**Kick-off: tracked fruit-picking robot**

University groups and orchard research stations want a machine that can run picking trials in real rows. We will build them a tracked vehicle with an industrial six-axis arm and a gripper, ten a year. The arm must be our own, because buyers want open access to its drives and control.

- **Lane:** at most 1.4 m wide with the arm folded, 2.4 m long and 1,200 kg. Mean ground pressure at most 35 kPa. Prunings lie along the middle, 0.2 m high and 0.5 m wide, and the vehicle must pass over them.
- **Driving:** 0.35 m/s, a 20% slope, and turning on the spot.
- **Reach:** fruit from 0.8 to 2.6 m above ground, out to 1.0 m from the right side and 0.7 m from the left, without turning the vehicle.
- **Load:** 6 kg at the tool flange, gripper included. Users bring their own grippers, so the flange is ISO 9409-1-50-4-M6. Ours takes apples of 60 to 80 mm and 0.2 kg, one every 10 s once seen.
- **Crate:** room on the vehicle for one fruit crate of 600 x 400 mm, within the arm's reach.
- **Power:** 48 V and 3 kW mean draw, with one hour's work between charges.
- **Weather:** showers, dust and wet grass; IP54.
- **Safety:** ISO 10218-1 for the robot, ISO 13854 for crushing gaps.
- **Cost:** at most 60,000 euros to build, with little money for tooling.

We are a special-machine builder. We have machining, sheet-metal, welding and assembly shops, and printers for plastics. Local suppliers offer castings, forgings, mouldings, extrusions, gears, heat treatment, coatings and circuit boards. Drives, bearings and controls can come from catalogues.

# The design

## What the lane and the trees demand

I size the vehicle at its 1,200 kg limit, 11.8 kN.

- **Slope:** 20% takes 2.3 kN, and rolling at 10% of the weight another 1.2 kN.
- **Turning on the spot:** with 1.1 m of track on the ground and friction of 0.6, the resisting moment is 0.6 x 11.8 x 1.1 / 4 = 1.9 kN m. At a gauge of 1.01 m that is 1.9 kN per track, or 2.5 kN with rolling.
- **Arm:** the worst case is full stretch, level, with 6 kg at the flange.

## Reaching two rows, and staying out of the mud

| Choice | Taken | Alternative, and why it loses |
|---|---|---|
| Arm's place | on a cross slide, 470 mm stroke | fixed: placed to reach 1.0 m on the right, it reaches only about 0.45 m on the left |
| Track | triangle, sprocket 508 mm up | low oval: a 200 mm gearbox at axle height (142 mm) would hang 42 mm above ground |
| Belt | 180 mm wide | 150 mm: 11.8 / (2 x 1.1 x 0.15) = 36 kPa, over the limit |
| Energy | four lead batteries, 120 kg | lithium is lighter but dearer; the mass limit leaves room for lead |
| Arm links | sand-cast aluminium | milled from billet: most of each block becomes chips, every time |

The shoulder stands 1,575 mm up. The links are 645 mm and 560 mm, the second offset by 140 mm, and the fruit sits about 340 mm beyond the wrist. Full stretch is therefore 645 + √(900² + 140²) = 1,556 mm from the shoulder.

The batteries lie low, above the cross tubes. The control cabinet stands at the right rear, which leaves the left rear free for the crate.

## Track drives that carry only torque

Turning needs 2.5 kN x 0.126 m = 315 N m per sprocket. A 1.5 kW servo on a 100:1 right-angle gearbox gives 4.8 x 100 x 0.84 = 400 N m; the gearbox is rated at 450. At 30 rpm, 11 teeth of 72 mm pitch make 0.40 m/s.

The 40 mm sprocket shaft runs in two self-aligning bearings, one on each side of the sprocket. A third support would fight them, so the gearbox rides on the shaft's end. A 170 mm torque arm leans on a rubber bush with 400 / 0.17 = 2.4 kN.

## A slide ahead of the posts

The slide overhangs the front posts by 265 mm. Carriage, arm and load are about 220 kg. At the right end of the stroke the arm stands 30 mm outside one upper rail, which then carries 1.05 times the load: with J2's 1,500 N m peak, 1.05 x (0.57 + 1.5) = 2.2 kN m. A 50 x 100 x 5 tube takes this at about 70 MPa, against a yield of 355. A 50 x 50 x 5 tube would bend more than five times as far.

The rail beds are milled together after welding, so weld distortion does not reach the rails. Four size 25 blocks stand 176 mm apart along the stroke; J2's peak loads each with 1.5 / 0.176 / 2 = 4.3 kN, against 26.5 kN.

On a 20% slope the slide needs 0.43 kN, plus 0.22 kN to accelerate at 1 m/s². The 750 W servo and 10 mm lead give 2π x 2.4 x 0.9 / 0.01 = 1.36 kN.

## Six joints

Estimated masses: lower arm 21.5 kg, elbow 14, forearm 6.5, wrist 2.2. With the load centred 70 mm beyond the flange, they give 9.81 x (21.5 x 0.32 + 14 x 0.65 + 6.5 x 0.95 + 2.2 x 1.2 + 6 x 1.38) = 325 N m about J2.

| Joint | Needs, N m | Motor x ratio x efficiency | Reducer |
|---|---|---|---|
| J1 | under 100, on the slope | 4.8 x 116 x 0.8 = 445 | 490 |
| J2 | 325 | 8.3 x 119 x 0.8 = 790 | 600 |
| J3 | about 80 | 2.4 x 119 x 0.8 = 228 | 245 |
| J4 | 11 | 0.32 x 92.9 x 0.75 = 22 | 25 |
| J5 | 9.81 x (6 x 0.17 + 2.2 x 0.04) = 11 | 0.32 x 100 x 0.72 = 23 | 24 |
| J6 | 3, load 50 mm off axis | 0.32 x 50 x 0.7 = 11 | 16 |

J1 to J3 use cycloidal reducers with their own main bearings. The slim wrist uses strain wave units. J1 and J4 are hollow, for the leads.

## Leads that bend instead of twisting

Twisted along J1's 178 mm stem, leads would see 170° / 0.178 m = 955°/m; 360°/m is a usual limit. So four leads form a flat band that winds in the base like a clock spring. The wrist's leads lie in a loose coil inside the neck. J6 has a slip ring. The hose over J3 is a free loop, gripped at both ends.

## A hand for apples

One servo turns a finger, and an equal gear pair turns the other. Its usable 0.8 N m gives 0.4 / 0.08 = 5 N at each pad. At friction 0.5 they hold 5 N; an apple weighs 2 N. Parting the stalk takes more: that pull and twist must be measured, and servo and pads enlarged if they slip. At 80 mm the pads stand within about 3° of parallel.

## Materials and processes at ten a year

| Pieces | Material | Process, and what it asks |
|---|---|---|
| Frame tubes | S235; posts, upper rails, bed beams, bed horns and track beams S355 | sawn square where possible, welded; vents in closed tubes |
| Deck, tray, cabinets, guards | S235, DC01 | laser-cut, folded; open corners |
| Turret, lower arm, elbow, forearm | A356 | sand-cast, milled; 1.5° draft |
| Arm base, wheels | cast iron, ductile iron | sand-cast, machined |
| Drive gears, stub axles | 42CrMo4 | turned; gears hobbed and hardened |
| Sprocket shafts, tool flange, buffer spacers | C45 | turned |
| Slide brackets, wrist, neck, palm, fingers | 6061-T6 | milled, turned |
| Forearm covers, elbow hood, harness guides | PA12 | powder printed; no tool |

Motors, reducers, bearings, belts, rails, ball screw, amplifiers and cameras are bought.

## Power and stops

An 8 kVA inverter feeds nine 230 V amplifiers. The computer releases either the tracks or the arm, never both. Stop buttons, pendant and radio stop open a two-channel relay, which removes drive torque and sets the brakes. A standby battery can release one brake of the arm or slide at a time, or both tracks' for towing.

## Building and servicing it

1. Weld the frame, mill the rail beds, paint.
2. Fit wheels, shafts, gearmotors and sprockets, then the belts.
3. Slide in the batteries from the front.
4. Fit the slide, then build the arm from its base outward, threading the leads.
5. Build forearm and wrist on the bench and bolt them to the neck.
6. Fill the cabinets, prove the stops, zero the joints on their drilled marks.

The track motors draw off to the rear. Grease nipples serve the J1 and J4 gears.

## Check against the brief

J4's larger bearing, J1's end stop or limit, larger batteries with their tray, the crate's lashing, a guard for the hand's lead and a shorter cover over the slide's motor are not yet in the model that follows. All but the lashing hold up its release, the batteries unless the mean draw proves low enough.

| Target | Verdict |
|---|---|
| Width, length | met: 1.25 m over shaft end and main switch; about 2.05 m; parked at mid-slide and facing rearward, the folded arm with its hose stays within about 0.55 m of the middle |
| Mass | met on estimates: 900 kg budget, 1,030 kg piece by piece; to be weighed |
| Ground pressure | met: 30 kPa at 1,200 kg |
| Prunings | met: 240 mm clear over 0.6 m; the track beams beside them clear only 102 mm |
| Speed, slope, turning | met singly; turning on the full slope needs about 460 N m, above the ratings of motor and gearbox; at the estimated 1,030 kg it is 460 x 1,030 / 1,200 = 395 N m, within both, but by only 5 N m and on a guessed friction of 0.6, so the torque measured in such a turn, with a full crate aboard, decides whether the gearmotors must grow |
| Reach at 2.6 m | met: 1.07 m right, 0.82 m left; folded poses near the vehicle to be tested |
| 6 kg | met at rated torques; missed in a hard J2 or J3 stop, which exceeds J4's 187 N m bearing. J4 needs a larger unit, its bearing sized for that stop's moment, still to be worked out from the J2 and J3 brakes and motor peaks |
| Tool flange | met: four M6 on a 50 mm circle, 63 mm outside, 31.5 mm recess, 6 mm dowel hole |
| Apples | size met: the pads are parallel at 88 mm and lean about 10° each at 60 mm, a slope of 0.18 against friction of 0.5; grip while parting the stalk, and 10 s, to be tested |
| Crate | room met: about 630 x 820 mm of free deck; the arm's path over the cabinets to be tested; lashing missed: it must hold the crate where that test places it, and leave its top open for the hand |
| One hour | missed at 3 kW: 4.8 kWh / 3 kW = 1.6 h nominal, but lead gives only about 60% of that at this draw, 0.96 h. It needs larger batteries and tray (13 kg more would use up the turning margin), unless the mean draw, still to be worked out and tested, proves lower |
| IP54, ISO 10218-1 | to be tested; J1 also needs an end stop or safety-rated limit, which the model lacks, and the stop circuit's performance level must be worked out |
| ISO 13854 | slide: 100 mm hand gap between sole and motor cover missed when the left buffer is hit hard, which can shrink it toward 100 - 25 = 75 mm: the cover must end 25 mm further left, and the guards begin there; 25 mm finger gap met by a solid 25 mm spacer behind each buffer, since a buffer alone would leave less when hit hard; the spacers cost 25 mm of stroke at each end, which the reach can spare, and the limit sensors trip 15 mm ahead of the buffers; gaps between arm and cabinets to be tested |
| Cost | not costed: parts and labour must be summed against the 60,000 euros before release; lead batteries, tube frame, reusable patterns and printed covers serve it |

Other trade-offs: the larger J4 bearing will thicken the neck and the elbow's head; the hose's room between that head and the lower arm must then be checked. The tracks have no recoil spring, so axles, bearings and track beams take the drive's peak. It would bring beams of S235 close to their yield; S355 gives them a margin of 355 / 235 = 1.5. The hand's coiled lead hangs outside the forearm and can snag on branches. This stays open until a smooth guard covers its coils or it runs inside.

design.py (build123d, millimetres) builds the pieces and their assembly, and ends with product, the parts list, where each made piece names the folder of its shop programs. Its other words: bodies: what moves as one, the first standing still; joins: how the copies of a body hold; joints: a tree, each at 0 in the pose drawn; stops: copies that meet at the end of a range; couples: gears, screws, belts and cables; cables: drawn only; order: each copy with the way it comes from, and how far; show: about six seconds of the product at work; bends: pressed aside as the other moves; yearly: how many are made in a year; spec: the ratings, loads, sizes and flows of such a product; drives: what moves each axis; tools: tool points with their payload. Part 1 of 7:

FILE: design.py
"""Tracked fruit-picking robot: a six-axis arm on a cross slide, on a welded platform between two triangular rubber tracks."""
import math
from bisect import bisect
from functools import cache, partial
from itertools import accumulate
from typing import NamedTuple

from build123d import *


X, Y, Z, MX, MY, MZ = (1, 0, 0), (0, 1, 0), (0, 0, 1), (-1, 0, 0), (0, -1, 0), (0, 0, -1)
CUT = Mode.SUBTRACT
PITCH = {3: 0.5, 4: 0.7, 5: 0.8, 6: 1, 8: 1.25, 10: 1.5, 12: 1.75, 14: 2, 16: 2, 20: 2.5}  # ISO coarse threads
CORE = {3: 2.5, 4: 3.3, 5: 4.2, 6: 5, 8: 6.8, 10: 8.5, 12: 10.2, 14: 12, 16: 14}  # tap drills
CLEAR = {3: 3.4, 4: 4.5, 5: 5.5, 6: 6.6, 8: 9, 10: 11, 12: 13.5, 14: 16, 16: 18, 20: 21}  # clearance drills
FIT = 0.04  # play of a spigot in its seat
LEAD = 0.5  # lead-in chamfer
SLOT_RUN = 2  # a dowel's slot is this much longer than wide
PRESS, LIGHT_PRESS = 0.03, 0.012  # interference of a bearing ring or key in its seat, and of a small or thin ring
CENTRES = {"axle": 2.5, "sprocket shaft": 4, "cross shaft": 1.5}  # depths of centre holes
CIRCLIPS = {35: (33, 1.6, 1.5), 40: (37.5, 1.85, 1.75)}  # DIN 471: the groove's diameter and width, and the clip's thickness


class Holes(NamedTuple):
    """A pattern of holes: their mouths, the way out of the face, diameter or thread, and depth.
    kind: drill (through), blind, tap (blind thread), nut (thread right through), ream (blind), slot (for a dowel), pocket (milled) or seat (milled to a fit, with a lead-in)."""
    at: list
    out: tuple
    d: float
    depth: float
    kind: str = "drill"
    passage: float = 0  # depth of a tap drill that goes on beyond its thread
    sink: float = 0  # diameter of a 90 degree countersink
    along: tuple = None  # the way that a slot runs


class Sheet(NamedTuple):
    """Folded sheet: its base lies on z = 0, with outside sizes. flaps: side -> (outside lengths of the legs, negative if they fold the other way; inset at the low end; at the high end)."""
    t: float
    x: tuple
    y: tuple
    flaps: dict

    @property
    def r(self):
        return self.t if self.t < 3 else 1.25 * self.t


class Tube(NamedTuple):
    w: float
    h: float
    wall: float
    r: float


class Servo(NamedTuple):
    frame: float
    spigot: float
    pilot: float
    pcd: float
    m: int
    flange: float
    shaft: float
    reach: float
    key: float
    length: float
    outlet: float = 0.62  # how far out its leads leave, in frames


class Cycloid(NamedTuple):
    """The output face lies on z = 0 and looks down; the flange of the case seats at z = seat."""
    flange: float
    body: float
    carrier: float
    length: float
    seat: float
    pcd: float
    n: int
    m: int
    out_pcd: float
    out_m: int
    sleeve: float
    top: float
    bore: float
    ratio: int


class Support(NamedTuple):
    """A ball screw's flanged end support: the lengths of flange and spigot, where its bearings lie from the flange's seat, and the journal that it needs."""
    flange: float
    spigot: float
    bearings: tuple
    journal: float


def facing(origin, out, along=None):
    return Plane(origin, x_dir=along or (Y if abs(out[0]) > 0.9 else X), z_dir=out)


def spaced(centre, out, pcd, n, start=0):
    """n points on a bolt circle."""
    return [tuple(facing(centre, out).from_local_coords(polar(pcd / 2, start + 360 * k / n))) for k in range(n)]


def polar(r, angle):
    return r * math.cos(math.radians(angle)), r * math.sin(math.radians(angle))


def grid(xs, ys, zs):
    return [(x, y, z) for x in xs for y in ys for z in zs]


def both(v, about=0):
    return about - v, about + v


def hole_and_slot(dowels):
    """A reamed hole for the first dowel, and for the second a slot that points at it, so that their distance may scatter."""
    first, second = dowels.at
    return dowels._replace(at=[first]), dowels._replace(at=[second], kind="slot", along=tuple((Vector(second) - Vector(first)).normalized()))


# ---------------------------------------------------------------- bought drive units
LONG_SERVO = Servo(130, 110, 6, 145, 8, 12, 22, 40, 6, 245)  # tracks and J1
SHORT_SERVO = LONG_SERVO._replace(length=195)  # J2
MID_SERVO = Servo(80, 70, 3, 90, 6, 8, 19, 35, 6, 150)  # slide and J3
WRIST_SERVO = Servo(60, 50, 3, 70, 5, 7, 8, 25, 0, 88, 0.52)  # J4 to J6, with flying leads
SHAFT_FLAT = 0.5  # on the 8 mm shafts
J1_UNIT = Cycloid(222, 190, 150, 80, 68, 206, 8, 8, 116, 12, 84, 82, 48, 29)
J2_UNIT = Cycloid(190, 160, 130, 70, 58, 175, 12, 8, 96, 12, 40, 92, 0, 119)
J3_UNIT = Cycloid(145, 116, 96, 62, 52, 131, 12, 6, 68, 10, 32, 82, 0, 119)
CYCLOID_FLANGE, CYCLOID_NOSE, ECCENTRIC = 20, 10, 0.8
J1_INPUT_PCD, J1_TUBE = 69, 52
J4_FLANGE, J4_FLANGE_T, J4_PCD, J4_BODY, J4_SUNK, J4_OUT, J4_BORE = 95, 8, 84, 74, 25.5, 19, 21  # hollow strain wave unit, size 20
J4_OUT_D, J4_OUT_PCD, J4_IN, J4_IN_D, J4_IN_PCD, J4_RATIO = 62, 46, 31.5, 34, 27.5, 50
WAVE_BODY, WAVE_FLANGE, WAVE_PCD, WAVE_OUT_D, WAVE_OUT_PCD = 54, 70, 62, 38, 23  # flat strain wave unit, size 17; depths from its output face
WAVE_FRONT, WAVE_BACK, WAVE_END, WAVE_SHOULDER, J5_RATIO, J6_RATIO = 17, 23, 29, 30, 100, 50
GEARBOX_D, GEARBOX_W, GEARBOX_NECK, GEARBOX_SPIGOT, GEARBOX_PCD, GEARBOX_RATIO = 200, 120, 150, 60, 170, 100
UCF_SIDE, UCF_BOLTS, UCF_FLANGE, UCF_RING, UCF_GRUB = 130, 102, 16, (2, 51), 43  # UCF208
PULLEY_D, PULLEY_W, PULLEY_TEETH, PULLEY_Y = 31, 14, 20, 63  # T5, for a 10 mm belt
BEVEL_MODULE, BEVEL_TEETH, BEVEL_BACK, BEVEL_SET = 1.5, 20, 29, 23

# ---------------------------------------------------------------- running gear
TRACK_X, BELT_W, BELT_T, LUG_H, LINK = 505, 180, 14, 18, 72
WHEEL_D, WHEEL_W, WHEEL_GROOVE, WHEEL_PITCH, FRONT_WHEEL_Y = 220, 150, 66, 275, -720
WHEEL_RIM, WHEEL_WEB, WHEEL_HUB, WHEEL_BORE, WHEEL_HUB_Z, WHEEL_SEATS = 8, (10, 8), 90, 64, (15, 142), (34, 111)  # the inner web is thicker, to feed its tyre in the mould
WHEEL_BEARING, BEARING_CORNER = (35, 72, 17), 1.1  # 6207, two to a wheel: at the drive's peak the belt pulls an end wheel with 16 kN
AXLE_Z = LUG_H + BELT_T + WHEEL_D / 2
SQUARE, HEAVY, DEEP, RIB = Tube(50, 50, 3, 5), Tube(50, 50, 5, 7.5), Tube(50, 80, 4, 7), Tube(50, 30, 2, 4)  # posts and bed beams are heavy
GIRDER = Tube(50, 100, 5, 7.5)  # the upper rails, which carry the slide ahead of the posts
WHEELS = [(FRONT_WHEEL_Y + k * WHEEL_PITCH, AXLE_Z + DEEP.h * (k == 5)) for k in range(6)]  # the last is the raised idler
SPROCKET_Y, SPROCKET_Z, SPROCKET_TEETH, TOOTH_H, TOOTH_PLATE_T = FRONT_WHEEL_Y + 2.5 * WHEEL_PITCH, 508, 11, 25, 20
TOOTH_W, TOOTH_TIP, TOOTH_LEAD, TOOTH_ROOT = 40, 28, 12, 10  # the flanks stand square right through the belt, so that its pull cannot lift it
DRUM_D, DRUM_BOSS, DRUM_WEB, DRUM_HUB, DRUM_PCD, DRUM_GRIP, DRUM_PLAY = 238, 110, (23, 40), (58, 59), 82, 29, 0.16  # web and hub
# The sprocket shaft runs in two self-aligning bearings only. The gearbox rides on its end, between a sleeve and a circlip, and a torque arm leans on a rubber bush
GEARBOX_X, TORQUE_ARM_T, TORQUE_ARM_L, TORQUE_BUSH, TORQUE_SLOT = 333, 8, 170, (16.2, 40, 30), (4, 40.4)
SHAFT_D, SHAFT_X, SHAFT_COLLAR, KEY, KEY_X, KEY_L = 40, (GEARBOX_X - GEARBOX_W - 7, 625), 48, (12, 8), (GEARBOX_X - GEARBOX_W / 2, TRACK_X), (110, 125)  # ISO 773 keys for gearbox and sprocket
SHAFT_CLIP = GEARBOX_X - GEARBOX_W - CIRCLIPS[SHAFT_D][1]
KEY_SUNK, KEYWAY = 5, 23.3
DRUM_HOLES = Holes(spaced((0, 0, DRUM_GRIP), Z, DRUM_PCD, 3, 30), Z, CLEAR[10], DRUM_GRIP - DRUM_WEB[0])
SPROCKET_HUB_HOLES = Holes(spaced((0, 0, DRUM_WEB[0]), Z, DRUM_PCD, 3, 30), Z, CLEAR[10], DRUM_WEB[0])
SPROCKET_HUB_TAP = Holes([(DRUM_HUB[0] / 2, 0, 46)], X, 6, DRUM_HUB[0] / 2 - KEYWAY + 1, "nut")
DRUM_SINKS = Holes(spaced((0, 0, DRUM_WEB[1]), Z, DRUM_PCD, 3, 30), Z, 18, DRUM_WEB[1] - DRUM_GRIP, "pocket")
DRUM_WINDOWS = Holes(spaced((0, 0, DRUM_WEB[1]), Z, 150, 6), Z, 36, DRUM_WEB[1] - DRUM_WEB[0], "pocket")
TOOTH_TAPS = Holes(spaced((0, 0, TOOTH_PLATE_T), Z, DRUM_PCD, 6, 30), Z, 10, TOOTH_PLATE_T, "nut")
TOOTH_SEAT = Holes([(0, 0, TOOTH_PLATE_T)], Z, SHAFT_D, TOOTH_PLATE_T, "seat")

# ---------------------------------------------------------------- frame and deck
POST_X, BEAM_X, FRAME_Z = 330, 370, 265
FRONT_BAR_Y, REAR_BAR_Y, POST_Y = -690, 470, -465
OUTRIGGER_Y, OUTRIGGER_X, PAD_T = both(WHEEL_PITCH, SPROCKET_Y), 541, 16
CROSS_Y = (FRONT_BAR_Y, *OUTRIGGER_Y, REAR_BAR_Y)
BEAM_FACE, BEAM_Y, RISER_Y, TENSION_TRAVEL = BEAM_X + DEEP.w / 2, (-770, 640), (540, 720), (-30, 20)  # the idler goes back further than the track's guide horns are high
DECK_Z, DECK_T, DECK_X, DECK_Y, DECK_LIP = 775, 4, 610, (-1060, 850), 30
RAIL_TOP = DECK_Z - DECK_T - RIB.h
UPPER_Y, UPPER_NOSE, RIB_Y, RIB_L = (-990, 800), 55, (-965, -495, -150, 290, 730), 1196  # ribs
FRAME_TOP, FRAME_UNDER = FRAME_Z + SQUARE.h / 2, FRAME_Z - SQUARE.h / 2
POST_L, HANGER_L = RAIL_TOP - GIRDER.h - FRAME_TOP, FRAME_UNDER - AXLE_Z - DEEP.h / 2
LOWER_RAILS = [b - a - SQUARE.w for a, b in zip(CROSS_Y, CROSS_Y[1:])]
PLATE_T, SIDE_PLATE_W, SIDE_PLATE_X, A_FRAME_X = 15, 170, POST_X + SQUARE.w / 2, OUTRIGGER_X + PAD_T
BUSH_D, BUSH_L, BUSH_PROUD = 48, 51, 5  # each axle's bush is welded in through the beam's inner wall
BEAM_HOLES = Holes([(y, -DEEP.w / 2, 0) for y, _ in WHEELS[:5]], MY, CLEAR[20], DEEP.wall)
BUSH_HOLES = Holes([(y, DEEP.w / 2, 0) for y, _ in WHEELS[:5]], Y, BUSH_D + 1, DEEP.wall)
UCF_TAPS = Holes(spaced((0, 0, PLATE_T), Z, UCF_BOLTS * 2 ** 0.5, 4, 45), Z, 14, PLATE_T, "nut")
GEARBOX_HOLES = Holes(spaced((0, 0, TORQUE_ARM_T), Z, GEARBOX_PCD, 4), Z, CLEAR[10], TORQUE_ARM_T)
TORQUE_TAP = Holes([(0, -TORQUE_ARM_L, PLATE_T)], Z, 16, PLATE_T, "nut")
A_FRAME_HOLES = Holes(grid(both(WHEEL_PITCH), [FRAME_Z - SPROCKET_Z], [PLATE_T]), Z, CLEAR[16], PLATE_T)
PAD_TAP = Holes([(0, 0, PAD_T)], Z, 16, PAD_T, "nut")
BLOCK, BLOCK_Y = (30, 30, 25), 570  # tension block
BLOCK_TAP = Holes([(0, 0, BLOCK[2])], Z, 12, BLOCK[2], "nut")
AXLE_COLLAR, AXLE_SHOULDER, AXLE_FILLET, AXLE_SHANK, AXLE_THREAD, AXLE_WASHER, TENSION_L = 56, 44, 1, 88, 40, (22, 60, 4), 90
WHEEL_X = TRACK_X - WHEEL_W / 2
AXLE_SEAT, AXLE_CLIP = WHEEL_X - BEAM_FACE + WHEEL_SEATS[0] - WHEEL_BEARING[2], WHEEL_X - BEAM_FACE + WHEEL_SEATS[1] + WHEEL_BEARING[2]
BATTERY, TRAY_T, TRAY_LIP = (172, 330, 220), 3, 35
BATTERY_GAP, BATTERY_PAD, PAD_Z = 10, (100, 25, 15), 19  # foam pads, squeezed by a third, keep air between the cases and take up their 2 mm of tolerance
BATTERY_AT = grid(*[both((side + BATTERY_GAP) / 2) for side in BATTERY[:2]], [TRAY_T])
STOP_W, STOP_FOOT, STOP_SLOT = 300, 45, 10  # the batteries slide in from the front; an angle on slots is pushed up to them and bolted
TRAY_X, TRAY_Y = (side + 1.5 * BATTERY_GAP + TRAY_T for side in BATTERY[:2])
TRAY = Sheet(TRAY_T, both(TRAY_X), (TRAY_T - TRAY_Y - STOP_FOOT, TRAY_Y), {side: ((TRAY_LIP,), 0, 0) for side in ("+x", "-x", "+y")})
STRAP = Sheet(TRAY_T, both(40), both(TRAY_Y), {side: ((50,), 0, 0) for side in ("+y", "-y")})
BATTERY_STOP = Sheet(TRAY_T, both(STOP_W / 2), (TRAY.y[0], TRAY_T - TRAY_Y), {"+y": ((TRAY_LIP,), 0, 0)})
BATTERY_STOP_HOLES = Holes(grid(both(100), [TRAY.y[0] + 18], [TRAY_T]), Z, CLEAR[8], TRAY_T)
LANE_X, EDGE_X, EDGE_Z, CLIP_SCREW = -55, -197, 755, 35  # the arm's two cables are clamped under the ribs, under the slide and on the deck's front lip
EDGE_TAPS = Holes(grid(both(CLIP_SCREW, EDGE_X), [DECK_Y[0]], [EDGE_Z]), MY, 5, DECK_T, "nut")
RIB_PILOTS = Holes(grid(both(CLIP_SCREW, LANE_X), [0], [-RIB.h / 2]), MZ, 3.4, RIB.wall)

# ---------------------------------------------------------------- slide; x as in the robot, y from its middle line
ARM_X, ARM_Y, ARM_Z, STROKE = 345, -730, 1075, (-455, 15)
GUIDE_Y, GUIDE_X, GUIDE_H, GUIDE_PITCH, GUIDE_BLOCK_X, GUIDE_BOLTS = 125, (-305, 535), 40, 60, 88, 35  # size 25 profile rail
BED_X, BED_W, BED_T, BED_STOCK = (-415, 565), 90, 20, 25  # welded on beams, then milled together
BED_TOP = RAIL_TOP + BED_T
RAIL_W, BLOCK_W, DATUM_W, BED_DATUM_H, CARRIAGE_DATUM_H = 23, 48, 7.5, 3, 4  # rails, blocks and brackets are pushed against milled ribs
BED_BEAM_X, BED_HORN_X = both(POST_X - GIRDER.w / 2), (POST_X + GIRDER.w / 2, BED_X[1])
SCREW_Z, SCREW_X, SCREW_LEAD, DRIVE_END = 776, (-280, 555), 10, (17, 25)  # ball screw 25 x 10
FK20, FF20 = Support(22, 30, (-22, 6), 62), Support(11, 9, (-5, 9), 19)
BRACKET_T, BRACKET_BOLT, SUPPORT_D, SUPPORT_PCD, SLIDE_MOTOR_X = 20, 94, 57, 70, -406  # FK20 and FF20 supports
BRACKET_X = (SLIDE_MOTOR_X, SCREW_X[0] - FK20.spigot, SCREW_X[1] - FF20.bearings[0] - BRACKET_T)
BRACKET_WING, BRACKET_HALF, BRACKET_HEAD, BRACKET_LOW, MOTOR_BRACKET_LOW, BRACKET_HIGH, BRACKET_STEP = GUIDE_Y - RAIL_W / 2 - DATUM_W, 60, 40, -34, -44, 56, 5
BUFFER_D, BUFFER_L, BUFFER_Z, BUFFER_STUD = 25, 25, 42, 18
BUFFER_SPACER = 25  # solid, behind each buffer: it keeps the ISO 13854 finger gap between carriage and bracket, however hard the buffer is hit
SENSOR_L, SENSOR_X, SENSOR_Y, SENSOR_GAP = 70, (-225, 475), 35, 2  # the carriage passes over a sensor before it meets a buffer
GUIDE_HOLE_X = [GUIDE_X[0] + GUIDE_PITCH * (k + 0.5) for k in range(round((GUIDE_X[1] - GUIDE_X[0]) / GUIDE_PITCH))]
BED_RAIL_TAPS = Holes(grid(GUIDE_HOLE_X, [0], [BED_T]), Z, 6, 14, "tap")
BED_BRACKET_TAPS = Holes(grid([x + BRACKET_T / 2 for x in BRACKET_X], both(GUIDE_Y - BRACKET_BOLT), [BED_T]), Z, 8, 12, "tap")
BRACKET_HOLES = Holes(grid(both(BRACKET_BOLT), [BRACKET_STEP], [BRACKET_T / 2]), Y, CLEAR[8], BRACKET_STEP + SCREW_Z - BED_TOP)
BRACKET_TOP_TAPS = Holes(grid(both(20), [BRACKET_HIGH], [BRACKET_T / 2]), Y, 4, 11, "tap")
SUPPORT_SEAT = Holes([(0, 0, BRACKET_T)], Z, SUPPORT_D, BRACKET_T, "seat")
SUPPORT_TAPS = Holes(spaced((0, 0, BRACKET_T), Z, SUPPORT_PCD, 4, 45), Z, 6, BRACKET_T, "nut")
BUFFER_TAP = Holes([(0, BUFFER_Z, BRACKET_T)], Z, 6, BRACKET_T, "nut")
BED_SENSOR_HOLES = Holes(grid(SENSOR_X, [-SENSOR_Y], [BED_T]), Z, 8.5, BED_T)
SLIDE_MOTOR_SEAT = SUPPORT_SEAT._replace(d=MID_SERVO.spigot)
SLIDE_MOTOR_TAPS = SUPPORT_TAPS._replace(at=spaced((0, 0, BRACKET_T), Z, MID_SERVO.pcd, 4, 45))
CARRIAGE, CARRIAGE_Z, CARRIAGE_STOCK = (260, 310, 18), BED_TOP + GUIDE_H, 25
CARRIAGE_DATUM_Y = (BLOCK_W / 2 - GUIDE_Y, BLOCK_W / 2 - GUIDE_Y + DATUM_W)
NUT_BLOCK, NUT_D, NUT_PCD, NUT_BOLTS = (76, 51, 40), 40, 51, (10, 30)
NUT_SEAT = Holes([(0, 0, NUT_BLOCK[2])], Z, NUT_D, NUT_BLOCK[2], "seat")
NUT_TAPS = Holes(spaced((0, 0, NUT_BLOCK[2]), Z, NUT_PCD, 4, 45), Z, 6, 15, "tap")
NUT_TOP_TAPS = Holes(grid(both(NUT_BOLTS[1]), [CARRIAGE_Z - SCREW_Z], both(NUT_BOLTS[0], NUT_BLOCK[2] / 2)), Y, 8, 17, "tap")
COLUMN_D, COLUMN_AT, COLUMN_THREAD, TOP_T = 54, (95, 70), 32, 20
SOLE, KEEL, KEEL_PITCH = (250, 200, 15), (16, 30), 36  # the columns stand on a sole above the guards; only its two keels pass through them
SOLE_Z, SUNK_HEAD = CARRIAGE_Z + CARRIAGE[2] + KEEL[1], 33.6  # ISO 10642, M16
COLUMN_L = ARM_Z - TOP_T - SOLE_Z - SOLE[2]
COLUMN_HOLES = Holes(grid(both(COLUMN_AT[0]), both(COLUMN_AT[1]), [0]), MZ, CLEAR[16], SOLE[2], sink=36)
KEEL_HOLES = Holes(grid([KEEL_PITCH * (k - 1.5) for k in range(4)], [0], [KEEL[1]]), Z, CLEAR[10], KEEL[1])
SOLE_HOLES = Holes(grid([x for x, _, _ in KEEL_HOLES.at], both(COLUMN_AT[1]), [SOLE[2]]), Z, CLEAR[10], SOLE[2])
CARRIAGE_TAPS = Holes([(x, y, CARRIAGE[2]) for x, y, _ in SOLE_HOLES.at], Z, 10, CARRIAGE[2], "nut")
CARRIAGE_BLOCK_HOLES = Holes(grid([x for s in both(GUIDE_BLOCK_X) for x in both(GUIDE_BOLTS / 2, s)], [y for s in both(GUIDE_Y) for y in both(GUIDE_BOLTS / 2, s)], [CARRIAGE[2]]), Z, CLEAR[6], CARRIAGE[2])
CARRIAGE_NUT_HOLES = Holes(grid(both(NUT_BOLTS[0]), both(NUT_BOLTS[1]), [CARRIAGE[2]]), Z, CLEAR[8], CARRIAGE[2])
FOOT, FOOT_BOLTS, FOOT_T = 370, 320, 22
TOP_TAIL = (-400, 115)
TOP_HOLES = Holes([(x, y, 0) for x, y, _ in COLUMN_HOLES.at], Z, CLEAR[16], TOP_T)
TOP_TAPS = Holes(grid(both(FOOT_BOLTS / 2), both(FOOT_BOLTS / 2), [0]), Z, 16, TOP_T, "nut")
FOOT_DOWELS = [(FOOT_BOLTS / 2 + 8, -110), (-110, FOOT_BOLTS / 2 + 8)]
WINDOW_X, WINDOW_Y = (-585, 590), 175  # the motor can be drawn back out of its coupling
SLIDE_COVER_TOP, COVER_T, COVER_Y, COVER_FOOT, COVER_BOLT_Y = 885, 1.5, 182, 28, 199
HAND_GAP = 100  # ISO 13854: free between the sole and the motor's cover until the buffer gives; a hard hit can take up to 25 of it, so the cover must yet end 25 further left
SLIDE_COVER = Sheet(COVER_T, (-595, ARM_X + STROKE[0] - SOLE[0] / 2 - HAND_GAP), both(COVER_Y), {**{side: ((SLIDE_COVER_TOP - DECK_Z, -COVER_FOOT), 0, 0) for side in ("+y", "-y")}, "-x": ((108,), 0, 0), "+x": ((40,), 0, 0)})
SLIDE_COVER_HOLES = Holes(grid((SLIDE_COVER.x[0] + 30, SLIDE_COVER.x[1] - 30), both(COVER_BOLT_Y), [SLIDE_COVER_TOP - DECK_Z - COVER_T]), MZ, CLEAR[4], COVER_T)
# A roof over the screw and over each rail leaves only two slots of 20 for the keels, which brushes close; a plate shuts the end, and two pans the underside
GUARD_X, GUARD_SLOT, GUARD_LIP, GUARD_TOP = (SLIDE_COVER.x[1] + 1, DECK_X - 1), KEEL[0] / 2 + 2, 10, SCREW_Z + BRACKET_HIGH + COVER_T
BRUSH_BACK, BRISTLES = (8, 5), (20, 1.5)
SCREW_COVER = Sheet(COVER_T, GUARD_X, both(COLUMN_AT[1] - GUARD_SLOT), {side: ((GUARD_LIP,), 0, 0) for side in ("+y", "-y")})
SCREW_COVER_HOLES = Holes(grid([x + BRACKET_T / 2 for x in BRACKET_X[1:]], [y for y, _, _ in BRACKET_TOP_TAPS.at], [COVER_T]), Z, CLEAR[4], COVER_T)
GUARDS = {s: Sheet(COVER_T, GUARD_X, tuple(sorted((s * (COLUMN_AT[1] + GUARD_SLOT), s * COVER_Y))),
                   {outer: ((GUARD_TOP - DECK_Z, -COVER_FOOT), 0, 0), inner: ((-GUARD_LIP,), 0, 0)}) for s, outer, inner in ((1, "+y", "-y"), (-1, "-y", "+y"))}
GUARD_HOLES = {s: Holes(grid((-325, 125, 575), [s * COVER_BOLT_Y], [GUARD_TOP - DECK_Z - COVER_T]), MZ, CLEAR[4], COVER_T) for s in GUARDS}
GUARD_END_HOLES = Holes(grid((-150, 0, 150), [0], [COVER_T]), Z, CLEAR[4], COVER_T)
GUARD_END_TAPS = Holes([(DECK_X, ARM_Y + y, EDGE_Z) for y, _, _ in GUARD_END_HOLES.at], X, 4, DECK_T, "nut")
PAN_Y, PAN_DRAIN, PAN_WAY_D, PAN_Z = 140, 5, 16, RAIL_TOP - HEAVY.h - COVER_T
BED_BEAM_TAPS, BED_HORN_TAPS = (Holes(grid(xs, [0], [-HEAVY.h / 2]), MZ, 5, HEAVY.wall, "nut") for xs in ((-275, *both(CLIP_SCREW, LANE_X), 275), (385, 540)))

# ---------------------------------------------------------------- arm: links and pose
SHOULDER_X, SHOULDER_Z, LOWER_L, ELBOW_UP, FOREARM_L, FLANGE_X = 180, 500, 645, 140, 560, 100
J2_POSE, J3_POSE, J5_POSE = -20, 82, 88  # lower arm from upright, forearm from the lower arm's line, tool from the forearm's
CARRIER_Y = 110  # J2 and J3 output faces, to the right of the arm's middle plane

# base and turntable
BASE_D, BASE_H, BASE_WALL, BASE_FLOOR, BASE_DRAFT = 364, 185, 10, (98, 123), 1.5  # wall and floor
BOX_X, BOX_W, BOX_H = -340, 200, 125
TABLE_D, TABLE_TOP_D, TABLE_Z, TABLE_STEP = 380, 362, (187, 240), 222
J1_FACE = TABLE_Z[0] - J1_UNIT.seat
J1_MODULE, J1_GEAR, J1_PINION, J1_GEAR_W, J1_MOTOR_ANGLE = 2, 88, 22, 16, 140
J1_MOTOR_AT = polar(J1_MODULE * (J1_GEAR + J1_PINION) / 2, J1_MOTOR_ANGLE)
PINION_W, PINION_L, PINION_HUB, J1_GEAR_BORE = 18, 32, 36, 56
J1_SEAL, GREASE_Z = (J1_TUBE, 68, 8), 210  # a DIN 3760 lip seal on the guard tube shuts the gear room, which is greased through a nipple
HARD_DEPTH, GRINDING = 1.5, 0.1  # the input gears of J1 and J4 are induction hardened, and their seats ground
BASE_SEAT = Holes([(0, 0, BASE_FLOOR[1])], Z, J1_UNIT.carrier, BASE_FLOOR[1] - J1_FACE, "pocket")
BASE_WAY = Holes([(0, 0, J1_FACE)], Z, 60, J1_FACE - BASE_FLOOR[0] + 3, "pocket")
BASE_HOLES = Holes(spaced((0, 0, BASE_FLOOR[0] + 2), MZ, J1_UNIT.out_pcd, 8), MZ, CLEAR[12], J1_FACE - BASE_FLOOR[0] - 2)
BASE_SPOT = Holes([(0, 0, BASE_FLOOR[0])], MZ, 140, 2, "pocket")
FOOT_HOLES = TOP_TAPS._replace(at=[(x, y, FOOT_T - 2) for x, y, _ in TOP_TAPS.at], d=CLEAR[16], depth=FOOT_T - 2, kind="drill")
FOOT_SPOTS = FOOT_HOLES._replace(at=[(x, y, FOOT_T) for x, y, _ in TOP_TAPS.at], d=26, depth=2, kind="pocket")
FOOT_EARTH = Holes([(-125, -168, FOOT_T)], Z, 5, 13, "tap")  # on a patch left bare of paint
PANEL, PANEL_Z, PANEL_WINDOW, SOCKET_Y = (160, 84, 3), 58, (116, 50), 32
SIGNAL_PLUG, POWER_PLUG = (35, 58), (40, 100)  # thread of the socket, and how far out the cable leaves the plug; neither fits the other
PANEL_TAPS = Holes(grid([BOX_X], both(70), both(32, PANEL_Z)), MX, 5, 12, "tap")
PANEL_HOLES = Holes(grid(both(70), both(32), [PANEL[2]]), Z, CLEAR[5], PANEL[2])
TABLE_SEAT = Holes([(0, 0, TABLE_Z[0])], MZ, J1_UNIT.body + 0.1, 37, "seat")
TABLE_CASE_TAPS = Holes(spaced((0, 0, TABLE_Z[0]), MZ, J1_UNIT.pcd, J1_UNIT.n, -J1_MOTOR_ANGLE - 180 / J1_UNIT.n), MZ, 8, 18, "tap")
TURRET_BOLTS = [polar(155, a) for a in (-160, -115, -70, -22, 26, 74)]
TABLE_HOLES = Holes([(x, y, TABLE_Z[0]) for x, y in TURRET_BOLTS], MZ, CLEAR[10], TABLE_Z[1] - TABLE_Z[0])
TURRET_DOWELS = [polar(155, a) for a in (-138, 50)]
TABLE_DOWELS = Holes([(x, y, TABLE_Z[1]) for x, y in TURRET_DOWELS], Z, 8, 10, "ream")
TABLE_WAY = Holes([(0, 0, TABLE_Z[1] - J1_SEAL[2])], Z, J1_TUBE + 2, 16 - J1_SEAL[2], "pocket")
TABLE_SEAL_SEAT = Holes([(0, 0, TABLE_Z[1])], Z, J1_SEAL[1], J1_SEAL[2], "seat")
TABLE_NIPPLE, TABLE_DRAIN = (Holes([(*polar(TABLE_D / 2, a), GREASE_Z)], (*polar(1, a), 0), m, 12, "tap", far) for a, m, far in ((J1_MOTOR_ANGLE, 6, 55), (J1_MOTOR_ANGLE - 45, 10, 97)))
TABLE_MOTOR_SEAT = Holes([(*J1_MOTOR_AT, TABLE_Z[1])], Z, LONG_SERVO.spigot, 7, "seat")
TABLE_PINION_WELL = Holes([(*J1_MOTOR_AT, TABLE_Z[1] - 7)], Z, 54, 36, "pocket")
TABLE_MOTOR_TAPS = Holes(spaced((*J1_MOTOR_AT, TABLE_Z[1]), Z, LONG_SERVO.pcd, 4, J1_MOTOR_ANGLE + 45), Z, 8, 15, "tap")
J1_GEAR_HOLES = Holes(spaced((0, 0, J1_GEAR_W), Z, J1_INPUT_PCD, 6), Z, CLEAR[5], J1_GEAR_W)
PINION_TAP = Holes([(-PINION_HUB / 2, 0, 25)], MX, 5, 8, "nut")

# J1's harness is a flat band on edge, which winds and unwinds in the base like a clock spring: from a reel, which hangs from the turntable by a tube, to a dish
BAND_D, BAND_LEADS, BAND_TURNS, SHELL = 10, 4, 3, 3
DISH_R, DISH_Z, DISH_FLOOR, DISH_BEND, DISH_EAR, DISH_EAR_PCD = 153, (5, 66), 20, 75, (30, 4), 338
REEL_R, REEL_BEND, REEL_BOSS, REEL_GATE, REEL_ANGLE = 70, 31, (52, 76), (10, 45), J1_MOTOR_ANGLE + 90
STEM_D, STEM_WAY, STEM_Z, STEM_BAR, STEM_FOOT, STEM_BOLT = 45, (34, 22), (68, 246), (54, 4), (14, 2), 50
PRINT_PLAY, WAVE_WASHER, TIE = 0.4, (4.3, 9, 0.5), (4.8, 1.3)
BAND_TOP = DISH_FLOOR + BAND_LEADS * BAND_D
BAND_R = REEL_R + BAND_D / 2, DISH_R - BAND_D / 2
DISH_GATE = 180 - math.degrees(math.asin(DISH_BEND / (BAND_R[1] + DISH_BEND)))  # here the band swings out toward the sockets
DISH_TAIL = polar(BAND_R[1] + DISH_BEND, DISH_GATE)
DISH_HOLES = Holes(spaced((0, 0, DISH_Z[0]), MZ, DISH_EAR_PCD, 4, 45), MZ, CLEAR[5], DISH_EAR[1])  # wide for their M4 screws, since the print shrinks
BASE_DISH_SEATS = Holes([(x, y, 0) for x, y, _ in DISH_HOLES.at], MZ, DISH_EAR[0] + 2, DISH_Z[0] + DISH_EAR[1], "pocket")
BASE_DISH_TAPS = Holes([(x, y, BASE_DISH_SEATS.depth) for x, y, _ in DISH_HOLES.at], MZ, 4, 9, "tap")
TABLE_STEM_SEATS = Holes([(*polar(r, REEL_ANGLE), TABLE_Z[1]) for r in both(STEM_BOLT)], Z, *STEM_FOOT, "pocket")
TABLE_STEM_TAPS = Holes([(x, y, z - STEM_FOOT[1]) for x, y, z in TABLE_STEM_SEATS.at], Z, 4, 9, "tap")
STEM_HOLES = Holes(grid(both(STEM_BOLT), [0], [STEM_Z[1]]), Z, CLEAR[4], STEM_Z[1] - TABLE_Z[1] + STEM_FOOT[1])
STEM_PILOTS = Holes(grid([0], both(16.5), [STEM_Z[0]]), MZ, 3.4, 14, "blind")
REEL_HOLES = Holes([(x, y, BAND_TOP) for x, y, _ in STEM_PILOTS.at], MZ, CLEAR[4], STEM_Z[0] - BAND_TOP)

# turret: rows of z, x0, x1, y0, y1, fullness, parting
TURRET_PARTING = -30
TURRET = [(*row, TURRET_PARTING) for row in ((234, -180, 180, -180, 180, 2), (262, -174, 186, -172, 172, 2), (305, -132, 232, -120, 128, 2.4), (360, -78, 276, -90, 80, 3),
                                             (430, -14, 306, -85, 58, 3.5), (495, 38, 316, -85, 55, 4), (636, 44, 316, -85, 55, 4))]
TURRET_NOSE, TURRET_WALL, TURRET_FOOT, TURRET_MOUTH, TURRET_BOSS, MOTOR_BAY = 136, 8, 268, 264, 216, 176  # wall, mouth, boss and bay
J2_SEAT_Y, J2_MOTOR_Y = J2_UNIT.seat - CARRIER_Y, -10
TURRET_RECESS = Holes([(SHOULDER_X, -90, SHOULDER_Z)], MY, J2_UNIT.flange + 6, 90 + J2_SEAT_Y, "pocket")
TURRET_SEAT = Holes([(SHOULDER_X, J2_SEAT_Y, SHOULDER_Z)], MY, J2_UNIT.body, 13, "seat")
TURRET_CASE_TAPS = Holes(spaced(TURRET_SEAT.at[0], MY, J2_UNIT.pcd, J2_UNIT.n), MY, 8, 17, "tap")
TURRET_MOTOR_BAY = Holes([(SHOULDER_X, 62, SHOULDER_Z)], Y, 176, 62 - J2_MOTOR_Y, "pocket")
TURRET_MOTOR_SEAT = Holes([(SHOULDER_X, J2_MOTOR_Y, SHOULDER_Z)], Y, SHORT_SERVO.spigot, 30, "seat")
TURRET_MOTOR_TAPS = Holes(spaced(TURRET_MOTOR_SEAT.at[0], Y, SHORT_SERVO.pcd, 4, 45), Y, 8, 15, "tap")
HOSE_PLATE, HOSE_PLATE_PCD, HOSE_GLAND_HOLE, BOSS_STOCK = (76, 3), 64, 40.5, 4  # an M40 gland grips the hose at each end: on a boss of the turret, and in the elbow's hood
TURRET_WAY = Holes([(62, -121, 345)], MY, 50, 50, "pocket")
HOSE_FACE = Holes([tuple(Vector(TURRET_WAY.at[0]) - Vector(0, BOSS_STOCK))], MY, HOSE_PLATE[0] + 3, BOSS_STOCK, "pocket")
HOSE_TAPS = Holes(spaced(TURRET_WAY.at[0], MY, HOSE_PLATE_PCD, 4, 45), MY, 4, 11, "tap")
HOSE_PLATE_HOLES = Holes(spaced((0, 0, HOSE_PLATE[1]), Z, HOSE_PLATE_PCD, 4, 45), Z, CLEAR[4], HOSE_PLATE[1])
TURRET_TAPS = Holes([(x, y, TABLE_Z[1]) for x, y in TURRET_BOLTS], MZ, 10, 19, "tap")
TURRET_DOWEL_HOLES = hole_and_slot(TABLE_DOWELS._replace(out=MZ, depth=10.5))

# lower arm: x from J2 to J3, y backward, z out to the side; rows of x, y0, y1
LOWER_Z, LOWER_FACES, LOWER_PARTING = (99, 200), (102, 197), 150
LOWER_OUTLINE = ((-98, -98, 98), (5, -98, 98), (80, -66, 92), (170, -22, 90), (300, 8, 112), (410, 12, 120), (510, -22, 112), (590, -68, 90), (640, -80, 80), (LOWER_L + 80, -80, 80))
LOWER = [(*row, *LOWER_Z, 5, LOWER_PARTING) for row in LOWER_OUTLINE]
LOWER_ROOM = [(x, y0, y1, 109, 188, 5, LOWER_PARTING) for x, y0, y1 in ((98, -39, 80), (130, -28, 80), (170, -11, 80), (300, 18, 102), (410, 22, 110), (510, -10, 101), (565, -32, 88))]  # flanks and floor are cast 10 thick, so that they feed evenly
LOWER_WINDOW, LOWER_WINDOW_W = [(150, 30), (300, 60), (410, 66), (450, 62)], 44
LOWER_HUBS = [(0, J2_UNIT, 156, 22), (LOWER_L, J3_UNIT, 122, 19)]  # place, reducer, pocket, wall under the screws
LOWER_SEATS = [Holes([(x, 0, LOWER_FACES[0])], MZ, unit.carrier, CARRIER_Y - LOWER_FACES[0], "seat") for x, unit, _, _ in LOWER_HUBS]
LOWER_POCKETS = [Holes([(x, 0, LOWER_FACES[1])], Z, d, LOWER_FACES[1] - CARRIER_Y - wall, "pocket") for x, _, d, wall in LOWER_HUBS]
LOWER_HOLES = [Holes(spaced((x, 0, CARRIER_Y + wall), Z, unit.out_pcd, 8), Z, CLEAR[unit.out_m], wall) for x, unit, _, wall in LOWER_HUBS]
LOWER_FIXTURE = [Holes(spaced((x, 0, CARRIER_Y + wall), Z, unit.out_pcd / 2, 3), Z, 14, wall) for x, unit, _, wall in LOWER_HUBS]  # the casting is bolted down through these for milling
CAP_T, CAP_RIM, CAP_POST, CAP_GRIP, CAP_GAP = 3, 8, 16, 4, 0.5  # a flush cap shuts each pocket
LOWER_CAP_TAPS = [Holes([(x, 0, CARRIER_Y + wall)], Z, 5, 12, "tap") for x, _, _, wall in LOWER_HUBS]
ARM_COVER, ARM_COVER_W, ARM_COVER_T = [(215, 42), (300, 60), (385, 65)], 72, 2
ARM_COVER_HOLES = Holes([(x, y + s, LOWER_FACES[1] + ARM_COVER_T) for x, y in ((232, 46), (370, 64)) for s in both(28)], Z, CLEAR[4], ARM_COVER_T)
LOWER_COVER_TAPS = Holes([(x, y, LOWER_FACES[1]) for x, y, _ in ARM_COVER_HOLES.at], Z, 4, 12, "tap")
CLAMP_AT, CLAMP_D, CLAMP_H, CLAMP_LIFT, HARNESS_D = (530, 58), 72, 52, 13, 26
CLAMP_HOLES = Holes(grid([0], both(24), [12]), Z, CLEAR[5], 12)
LOWER_CLAMP_TAPS = Holes([(CLAMP_AT[0], CLAMP_AT[1] + y, LOWER_FACES[1]) for _, y, _ in CLAMP_HOLES.at], Z, 5, 15, "nut")

# elbow: x along the forearm from J3, z up to J4; rows of x, z0, z1, -y0, -y1
ELBOW_D, ELBOW_Y, ELBOW_PARTING, HEAD_X, HEAD_STOCK = 176, (-88, 22), -35, (48, 105), 5.5
HEAD_Y, BOSS_Y = 58, 98  # the J4 motor lies on the far side, so that the hose passes between the head and the lower arm
HEAD = [(x, z0, z1, -HEAD_Y, HEAD_Y, n, -ELBOW_PARTING) for x, z0, z1, n in ((40, 5, 197, 5), (65, 18, 197, 5), (88, 48, 196, 4.5), (113, 80, 194, 4))]
HEAD_BOSS = [(x, z0, z1, -y, HEAD_Y - 12, n, -ELBOW_PARTING) for x, z0, z1, y, n in ((40, 86, 195, BOSS_Y, 7), (70, 86, 195, BOSS_Y, 7), (90, 92, 191, 90, 5), (113, 102, 182, 68, 4))]
J3_SEAT_Y, J3_MOTOR_Y = J3_UNIT.seat - CARRIER_Y, -22
J4_MODULE, J4_GEAR, J4_PINION, J4_GEAR_W = 1.5, 52, 28, 10
J4_MOTOR_Y = J4_MODULE * (J4_GEAR + J4_PINION) / 2
ELBOW_RECESS = Holes([(0, -100, 0)], MY, J3_UNIT.flange + 5, 100 + J3_SEAT_Y, "pocket")
ELBOW_SEAT = Holes([(0, J3_SEAT_Y, 0)], MY, J3_UNIT.body, 11, "seat")
ELBOW_CASE_TAPS = Holes(spaced(ELBOW_SEAT.at[0], MY, J3_UNIT.pcd, J3_UNIT.n), MY, 6, 12, "tap")
ELBOW_MOTOR_BAY = Holes([(0, 60, 0)], Y, 112, 60 - J3_MOTOR_Y, "pocket")
ELBOW_MOTOR_SEAT = Holes([(0, J3_MOTOR_Y, 0)], Y, MID_SERVO.spigot, 26, "seat")
ELBOW_MOTOR_TAPS = Holes(spaced(ELBOW_MOTOR_SEAT.at[0], Y, MID_SERVO.pcd, 4, 45), Y, 6, 14, "tap")
ELBOW_RIM = Holes([(0, ELBOW_Y[0], 0)], MY, ELBOW_D + 2, 2, "pocket")  # for milling, the casting is bolted down on this rim through three holes, which are then plugged
ELBOW_FIXTURE = [Holes(spaced((0, y, 0), MY, J3_UNIT.pcd, 3, 105), Y, d, depth, kind) for y, d, depth, kind in ((ELBOW_Y[1], 11, 20, "blind"), (ELBOW_Y[1] - 20, CLEAR[6], 65, "drill"))]
J4_SEAT = Holes([(HEAD_X[1], 0, ELBOW_UP)], X, J4_BODY, 30, "seat")
J4_TAPS = Holes(spaced(J4_SEAT.at[0], X, J4_PCD, 12), X, 3, 9, "tap")
GEAR_ROOMS = [Holes([(HEAD_X[0], y, ELBOW_UP)], MX, d, 28, "pocket") for y, d in ((0, 86), (J4_MOTOR_Y, 52))]
GEAR_COVER_T, GEAR_COVER_Y, GEAR_COVER_Z, HEAD_STEP = 6, (-48, 92), (91, 189), 88
HOOD_BOLTS = [(y, z) for y in (-36, 42) for z in both(40, ELBOW_UP)]
GEAR_COVER_BOLTS = [(y, z) for y, far in ((-41, 24), (70, 38)) for z in both(far, ELBOW_UP)]
HEAD_TAPS = Holes([(HEAD_X[0], y, z) for y, z in HOOD_BOLTS + GEAR_COVER_BOLTS], MX, 4, 9, "tap")
HEAD_NIPPLE = Holes([(60, BOSS_Y + 0.5, ELBOW_UP)], Y, 6, 14, "nut")  # greases the J4 gears

HOOD_HOLES, GEAR_COVER_HOLES = (Holes([(y, z - ELBOW_UP, GEAR_COVER_T) for y, z in bolts], Z, CLEAR[4], GEAR_COVER_T) for bolts in (HOOD_BOLTS, GEAR_COVER_BOLTS))
GEAR_COVER_SEAT = Holes([(J4_MOTOR_Y, 0, GEAR_COVER_T)], Z, WRIST_SERVO.spigot, GEAR_COVER_T, "seat")
GEAR_COVER_TAPS = Holes(spaced(GEAR_COVER_SEAT.at[0], Z, WRIST_SERVO.pcd, 4, 45), Z, 5, GEAR_COVER_T, "nut")
COVER_DOWELS = [(-26, 42), (56, 38)]  # from the J4 axis: they set the centre distance of the gears
HEAD_DOWELS = Holes([(HEAD_X[0], y, ELBOW_UP + z) for y, z in COVER_DOWELS], MX, 4, 6, "ream")
GEAR_COVER_DOWELS = hole_and_slot(Holes([(y, -z, GEAR_COVER_T) for y, z in COVER_DOWELS], Z, 4, GEAR_COVER_T + 1, "ream"))
J4_GEAR_HUB = (42, 18)  # it brings the teeth over the motor's shaft
J4_GEAR_HOLES = Holes(spaced((0, 0, J4_GEAR_HUB[1]), Z, J4_IN_PCD, 6), Z, CLEAR[3], J4_GEAR_HUB[1] - 2)
J4_PINION_W, J4_PINION_HUB, J4_PINION_LIP, LINER_D = 12, (22, 21), (5, 2), 20  # the lip in the pinion's bore bears on the end of the shaft
LINER_HOLE = Holes([(0, 0, GEAR_COVER_T)], Z, LINER_D, GEAR_COVER_T, "pocket")
J4_PINION_TAPS = [Holes([(*polar(J4_PINION_HUB[0] / 2, a), 16.5)], (*polar(1, a), 0), 4, 8, "nut") for a in (0, 90)]
HOOD = [(x, z0, z1, -y1, -y0, 5, -20) for x, z0, z1, y0, y1 in ((-68, 105, 175, -33, 92), (-28, 97, 184, -36, 97), (5, 92, 194, -50, BOSS_Y), (HEAD_X[0] - GEAR_COVER_T, 90, 197, -HEAD_Y, BOSS_Y))]
HOOD_WALL, HOOD_BACK, HOOD_LUG, HOOD_OPEN_Y = 3, 4, 8, 33  # its tail is open on the far side, for the motor's end and the leads
LEAD_CLIP_TAP = Holes([(HEAD_X[1], 62, ELBOW_UP)], X, 5, 12, "tap")  # the hand's lead is clamped here

# forearm: x from J3, on the J4 axis; rows of x, z0, z1, -y1, -y0
NECK_X, NECK_D, NECK_BORE, NECK_FLOOR, NECK_FLANGE, NECK_PCD, NECK_SPIGOT = (HEAD_X[1] + J4_OUT, 205), 70, 56, 8, (92, 8), 81, (62, 4)
FOREARM = [(x, -h, h, -w, w, n, 0) for x, h, w, n in ((199, 46, 47, 2), (212, 47, 48, 2.2), (226, 46, 52, 4), (242, 46, 54, 8), (450, 46, 54, 8), (FOREARM_L + 46, 46, 54, 8))]
FOREARM_ROOM = [(x, -h, h, -w, w, n, 0) for x, h, w, n in ((226, 30, 30, 2), (245, 36, 38, 4), (270, 39, 42, 6), (447, 39, 42, 6))]
FOREARM_SIDE, FORK_X, FORK_GAP, FOREARM_WAY = 50, 455, 37, 56
FORK_FLARE = (34, 9, 14)  # height at which it starts, run and rise: room for the gripper at both ends of J5
J5_MOTOR_X, J6_MOTOR_X, MOTOR_WINDOW, MOTOR_PLATE, MOTOR_PLATE_BOLTS = 405, 320, (-40, 33, 32), (-55, 48, 33, 6), (-46, 39, 20)
NECK_SLEEVE, LEAD_BUSH, BUSH_SEAT = (61, 266), (58, 8), 57  # a sleeve carries the neck's bore on into the forearm; a rubber bush in its end grips the wrist's leads
WRIST_LEAD_D, COIL_R, COIL_X, COIL_TURNS = 4, 21, (154, 241), 3  # in that bore they lie side by side in a loose coil, which opens and closes as J4 turns
COIL_ENDS = [30 + 60 * k for k in range(6)]
LEAD_BUSH_HOLES = Holes([(*polar(COIL_R, a), LEAD_BUSH[1]) for a in COIL_ENDS], Z, 3.5, LEAD_BUSH[1])
NECK_HOLES = Holes(spaced((0, 0, NECK_FLOOR), Z, J4_OUT_PCD, 8), Z, CLEAR[4], NECK_FLOOR)
NECK_FLANGE_HOLES = Holes(spaced((0, 0, NECK_X[1] - NECK_X[0] - NECK_FLANGE[1]), MZ, NECK_PCD, 6), MZ, CLEAR[5], NECK_FLANGE[1])
FOREARM_SEAT = Holes([(NECK_X[1], 0, 0)], MX, NECK_SPIGOT[0], 32, "seat")
FOREARM_TAPS = Holes(spaced(FOREARM_SEAT.at[0], MX, NECK_PCD, 6), MX, 5, 14, "tap")
TRUNNION_BEARING, CROSS_BEARING = (55, 72, 9), (8, 22, 7)  # 6811 and 608
J5_SEAT = Holes([(FOREARM_L, -FOREARM_SIDE, 0)], MY, WAVE_BODY, FOREARM_SIDE - FORK_GAP, "seat")
J5_TAPS = Holes(spaced(J5_SEAT.at[0], MY, WAVE_PCD, 8), MY, 3, FOREARM_SIDE - FORK_GAP, "nut")
TRUNNION_SEAT = Holes([(FOREARM_L, FOREARM_SIDE, 0)], Y, TRUNNION_BEARING[1] - LIGHT_PRESS, TRUNNION_BEARING[2], "seat")
TRUNNION_WAY = Holes([(FOREARM_L, FOREARM_SIDE - TRUNNION_BEARING[2], 0)], Y, 68, FOREARM_SIDE - FORK_GAP - TRUNNION_BEARING[2], "pocket")
PLATE_TAPS = {s: Holes(grid([x + MOTOR_PLATE_BOLTS[0], x + MOTOR_PLATE_BOLTS[1]], [s * FOREARM_SIDE], both(MOTOR_PLATE_BOLTS[2])), (0, s, 0), 4, 12, "tap") for s, x in ((-1, J5_MOTOR_X), (1, J6_MOTOR_X))}
PLATE_SEAT = Holes([(0, 0, MOTOR_PLATE[3])], Z, WRIST_SERVO.spigot, MOTOR_PLATE[3], "seat")
PLATE_MOTOR_TAPS = Holes(spaced((0, 0, MOTOR_PLATE[3]), Z, WRIST_SERVO.pcd, 4, 45), Z, 5, MOTOR_PLATE[3], "nut")
PLATE_SLOTS = Holes(grid(MOTOR_PLATE_BOLTS[:2], both(MOTOR_PLATE_BOLTS[2]), [MOTOR_PLATE[3]]), Z, 5, MOTOR_PLATE[3])
SIDE_COVER = [(x, -h, h, -t, t, 4, 0) for x, h, t in ((234, 36, 18), (262, 40, 28), (295, 40, 33), (450, 40, 33), (FOREARM_L + 41, 41, 33))]
SIDE_COVER_WALL, SIDE_COVER_BOLTS = 2.5, [(254, 0), (490, 28), (490, -28)]
EYE_AT, EYE_D, EYE_HOLE, EYE_T = (505, -47), 17, 9, 6  # the hank of the hand's lead hangs from this eye
SIDE_COVER_HOLES = Holes([(x, y, 8) for x, y in SIDE_COVER_BOLTS], Z, CLEAR[4], 8)
COVER_TAPS = {s: Holes([(x, s * FOREARM_SIDE, z) for x, z in SIDE_COVER_BOLTS], (0, s, 0), 4, 11, "tap") for s in (-1, 1)}

# wrist and gripper: x along the tool from J5, y along J5
WRIST_HALF, WRIST_NOSE, WRIST_WALL, WRIST_WAY, TRUNNION_PCD = 35, 55, 27, 38, 46  # bores
J5_FACE, J6_FACE = FOREARM_SIDE - WAVE_FRONT, WRIST_NOSE + WAVE_BACK
WRIST_J5_SEAT = Holes([(0, -WRIST_HALF, 0)], MY, WAVE_OUT_D, WRIST_HALF - J5_FACE, "seat")
WRIST_CROSS_BORE = Holes([(0, WRIST_HALF, 0)], Y, WRIST_WAY, WRIST_HALF + WRIST_WALL, "seat")
WRIST_J5_HOLES = Holes(spaced((0, -J5_FACE, 0), MY, WAVE_OUT_PCD, 6), MY, CLEAR[4], J5_FACE - WRIST_WALL)
WRIST_TRUNNION_TAPS = Holes(spaced((0, WRIST_HALF, 0), Y, TRUNNION_PCD, 6), Y, 3, 7, "tap")
WRIST_J6_SEAT = Holes([(WRIST_NOSE, 0, 0)], X, WAVE_BODY, 7, "seat")
WRIST_J6_WAY = Holes([(WRIST_NOSE - 7, 0, 0)], X, 36, WRIST_NOSE - 7, "pocket")
WRIST_J6_TAPS = Holes(spaced((WRIST_NOSE, 0, 0), X, WAVE_PCD, 8), X, 3, 7, "tap")
TRUNNION_SPIGOT, TRUNNION_L, TRUNNION_LIP, TRUNNION_WAY_D = WRIST_HALF - BEVEL_BACK, 19, 60, 19
TRUNNION_HOLES = Holes(spaced((0, 0, TRUNNION_L), Z, TRUNNION_PCD, 6), Z, CLEAR[3], TRUNNION_L)
CROSS_SHAFT_Y, CROSS_COLLAR = (12, PULLEY_Y + PULLEY_W), 11
FLANGE_D, FLANGE_PCD, FLANGE_RECESS, FLANGE_FLOOR, FLANGE_L = 63, 50, 31.5, 6, FLANGE_X - J6_FACE  # ISO 9409-1-50-4-M6
FLANGE_HOLES = Holes(spaced((0, 0, FLANGE_FLOOR), Z, WAVE_OUT_PCD, 6), Z, CLEAR[4], FLANGE_FLOOR)
FLANGE_TAPS = Holes(spaced((0, 0, FLANGE_L), Z, FLANGE_PCD, 4, 45), Z, 6, 12, "tap")
FLANGE_DOWEL = Holes([(FLANGE_PCD / 2, 0, FLANGE_L)], Z, 6, 6, "ream")
ADAPTER_D, ADAPTER_T, ADAPTER_SHOULDER = 66, 12, (38, 2)
SLIP_RING, RING_COLLAR, RING_GAP, RING_LEAD = (30, 69, 40), (46, 7), 1, (5, -19.5)  # the hand's lead crosses J6 by a slip ring on the adapter's spindle: bore, outside, length
RING_X, HAND_CAP_T, HAND_CAP_SUNK = FLANGE_X + ADAPTER_T + ADAPTER_SHOULDER[1], 4, 5
HAND_CAP_X = RING_X + SLIP_RING[2] + RING_GAP
ADAPTER_L = HAND_CAP_X + HAND_CAP_SUNK - FLANGE_X
HAND, HAND_X, PLUG_L, PALM_T = Tube(70, 70, 3, 4), (HAND_CAP_X + HAND_CAP_T, 234), 12, 8
PLUG = HAND.w - 2 * HAND.wall - 0.4
ADAPTER_HOLES = Holes(spaced((0, 0, ADAPTER_T - 6), Z, FLANGE_PCD, 4, 45), Z, CLEAR[6], ADAPTER_T - 6)
ADAPTER_SINKS = Holes(spaced((0, 0, ADAPTER_T), Z, FLANGE_PCD, 4, 45), Z, 11, ADAPTER_T - ADAPTER_HOLES.depth, "pocket")
ADAPTER_DOWEL = FLANGE_DOWEL._replace(at=[(FLANGE_PCD / 2, 0, 0)], out=MZ, depth=6.5, kind="slot", along=X)  # it points at the spigot
SPINDLE_PCD = 20
SPINDLE_TAPS = Holes(spaced((0, 0, ADAPTER_L), Z, SPINDLE_PCD, 4, 45), Z, 5, 11, "tap")
SPINDLE_DOWEL = Holes([(SPINDLE_PCD / 2, 0, ADAPTER_L)], Z, 4, 7, "ream")
HAND_CAP_SEAT = Holes([(0, 0, 0)], MZ, SLIP_RING[0], HAND_CAP_SUNK, "seat")
HAND_CAP_HOLES = Holes([(x, y, HAND_CAP_T + PLUG_L) for x, y, _ in SPINDLE_TAPS.at], Z, CLEAR[5], HAND_CAP_T + PLUG_L - HAND_CAP_SUNK)
HAND_CAP_DOWEL = SPINDLE_DOWEL._replace(at=[(SPINDLE_PCD / 2, 0, HAND_CAP_SUNK)], out=MZ, depth=5.5, kind="slot", along=X)
HAND_CAP_WAY = Holes([(0, RING_LEAD[1], HAND_CAP_T + PLUG_L)], Z, RING_LEAD[0] + 1, HAND_CAP_T + PLUG_L)  # the ring's lead is sealed into it with silicone
STAY_BOLT, STAY_T, STAY_W, STAY_REACH, STANDOFF_STUD = 29, 4, 32, 95, 8  # a stay on two standoffs keeps the ring's housing from turning, and clamps the lead outside the side cover
STANDOFF_L = RING_X - STAY_T - WRIST_NOSE
WRIST_STAY_TAPS = Holes(grid([WRIST_NOSE], [STAY_BOLT], both(STAY_BOLT)), X, 4, STANDOFF_STUD + 2, "tap")
STAY_HOLES = Holes(grid([STAY_BOLT], both(STAY_BOLT), [STAY_T]), Z, CLEAR[4], STAY_T)
STAY_TAP = Holes([(STAY_REACH, 0, STAY_T)], Z, 5, STAY_T, "nut")
HAND_BOLTS = [(x, y) for x in (HAND_X[0] + 7, HAND_X[1] - 7) for y in both(7)]
HAND_HOLES = {s: Holes([(x, y, s * HAND.h / 2) for x, y in HAND_BOLTS], (0, 0, s), CLEAR[4], HAND.wall) for s in (-1, 1)}
LEAD_WAY_X, HAND_LEAD_D, CAMERA_LEADS = 186, 7, both(2.5)  # an M20 gland grips and seals the servo's lead, an M16 the camera's two
HAND_WAYS = [Holes([(LEAD_WAY_X, 0, -HAND.h / 2)], MZ, 20.5, HAND.wall), Holes([(LEAD_WAY_X, HAND.w / 2, 0)], Y, 16.5, HAND.wall)]
HAND_CAP_TAPS = [Holes(grid(both(7), [s * PLUG / 2], [HAND_CAP_T + 7]), (0, s, 0), 4, 8, "tap") for s in (-1, 1)]
PALM_TAPS = [Holes(grid([HAND_X[1] - 7], both(7), [s * PLUG / 2]), (0, 0, s), 4, 8, "tap") for s in (-1, 1)]
FINGER_X, FINGER_MODULE, FINGER_TEETH, FINGER_GEAR_W, FINGER_T, HORN_D, HORN_BOLT = 275, 1.5, 24, 8, 16, 20, 6.5
FINGER_Y, LUG_Z, LUG_END = FINGER_MODULE * FINGER_TEETH / 2, (-25, -17), 292
FINGER = [(8, -9), (38, 8), (62, 4), (100, -13), (103, -7), (66, 13), (36, 18), (4, 11)]
PAD, HAND_SERVO = (38, 16, 3), ((244, 290), both(16, -FINGER_Y), (LUG_Z[0] - 30, LUG_Z[0]))
FINGER_HOLES = Holes(grid(both(HORN_BOLT), [0], [FINGER_T]), Z, CLEAR[3], FINGER_T)
FINGER_GEAR_HOLES = Holes(spaced((0, 0, FINGER_GEAR_W), Z, 2 * HORN_BOLT, 2, -90 / FINGER_TEETH), Z, CLEAR[3], FINGER_GEAR_W)
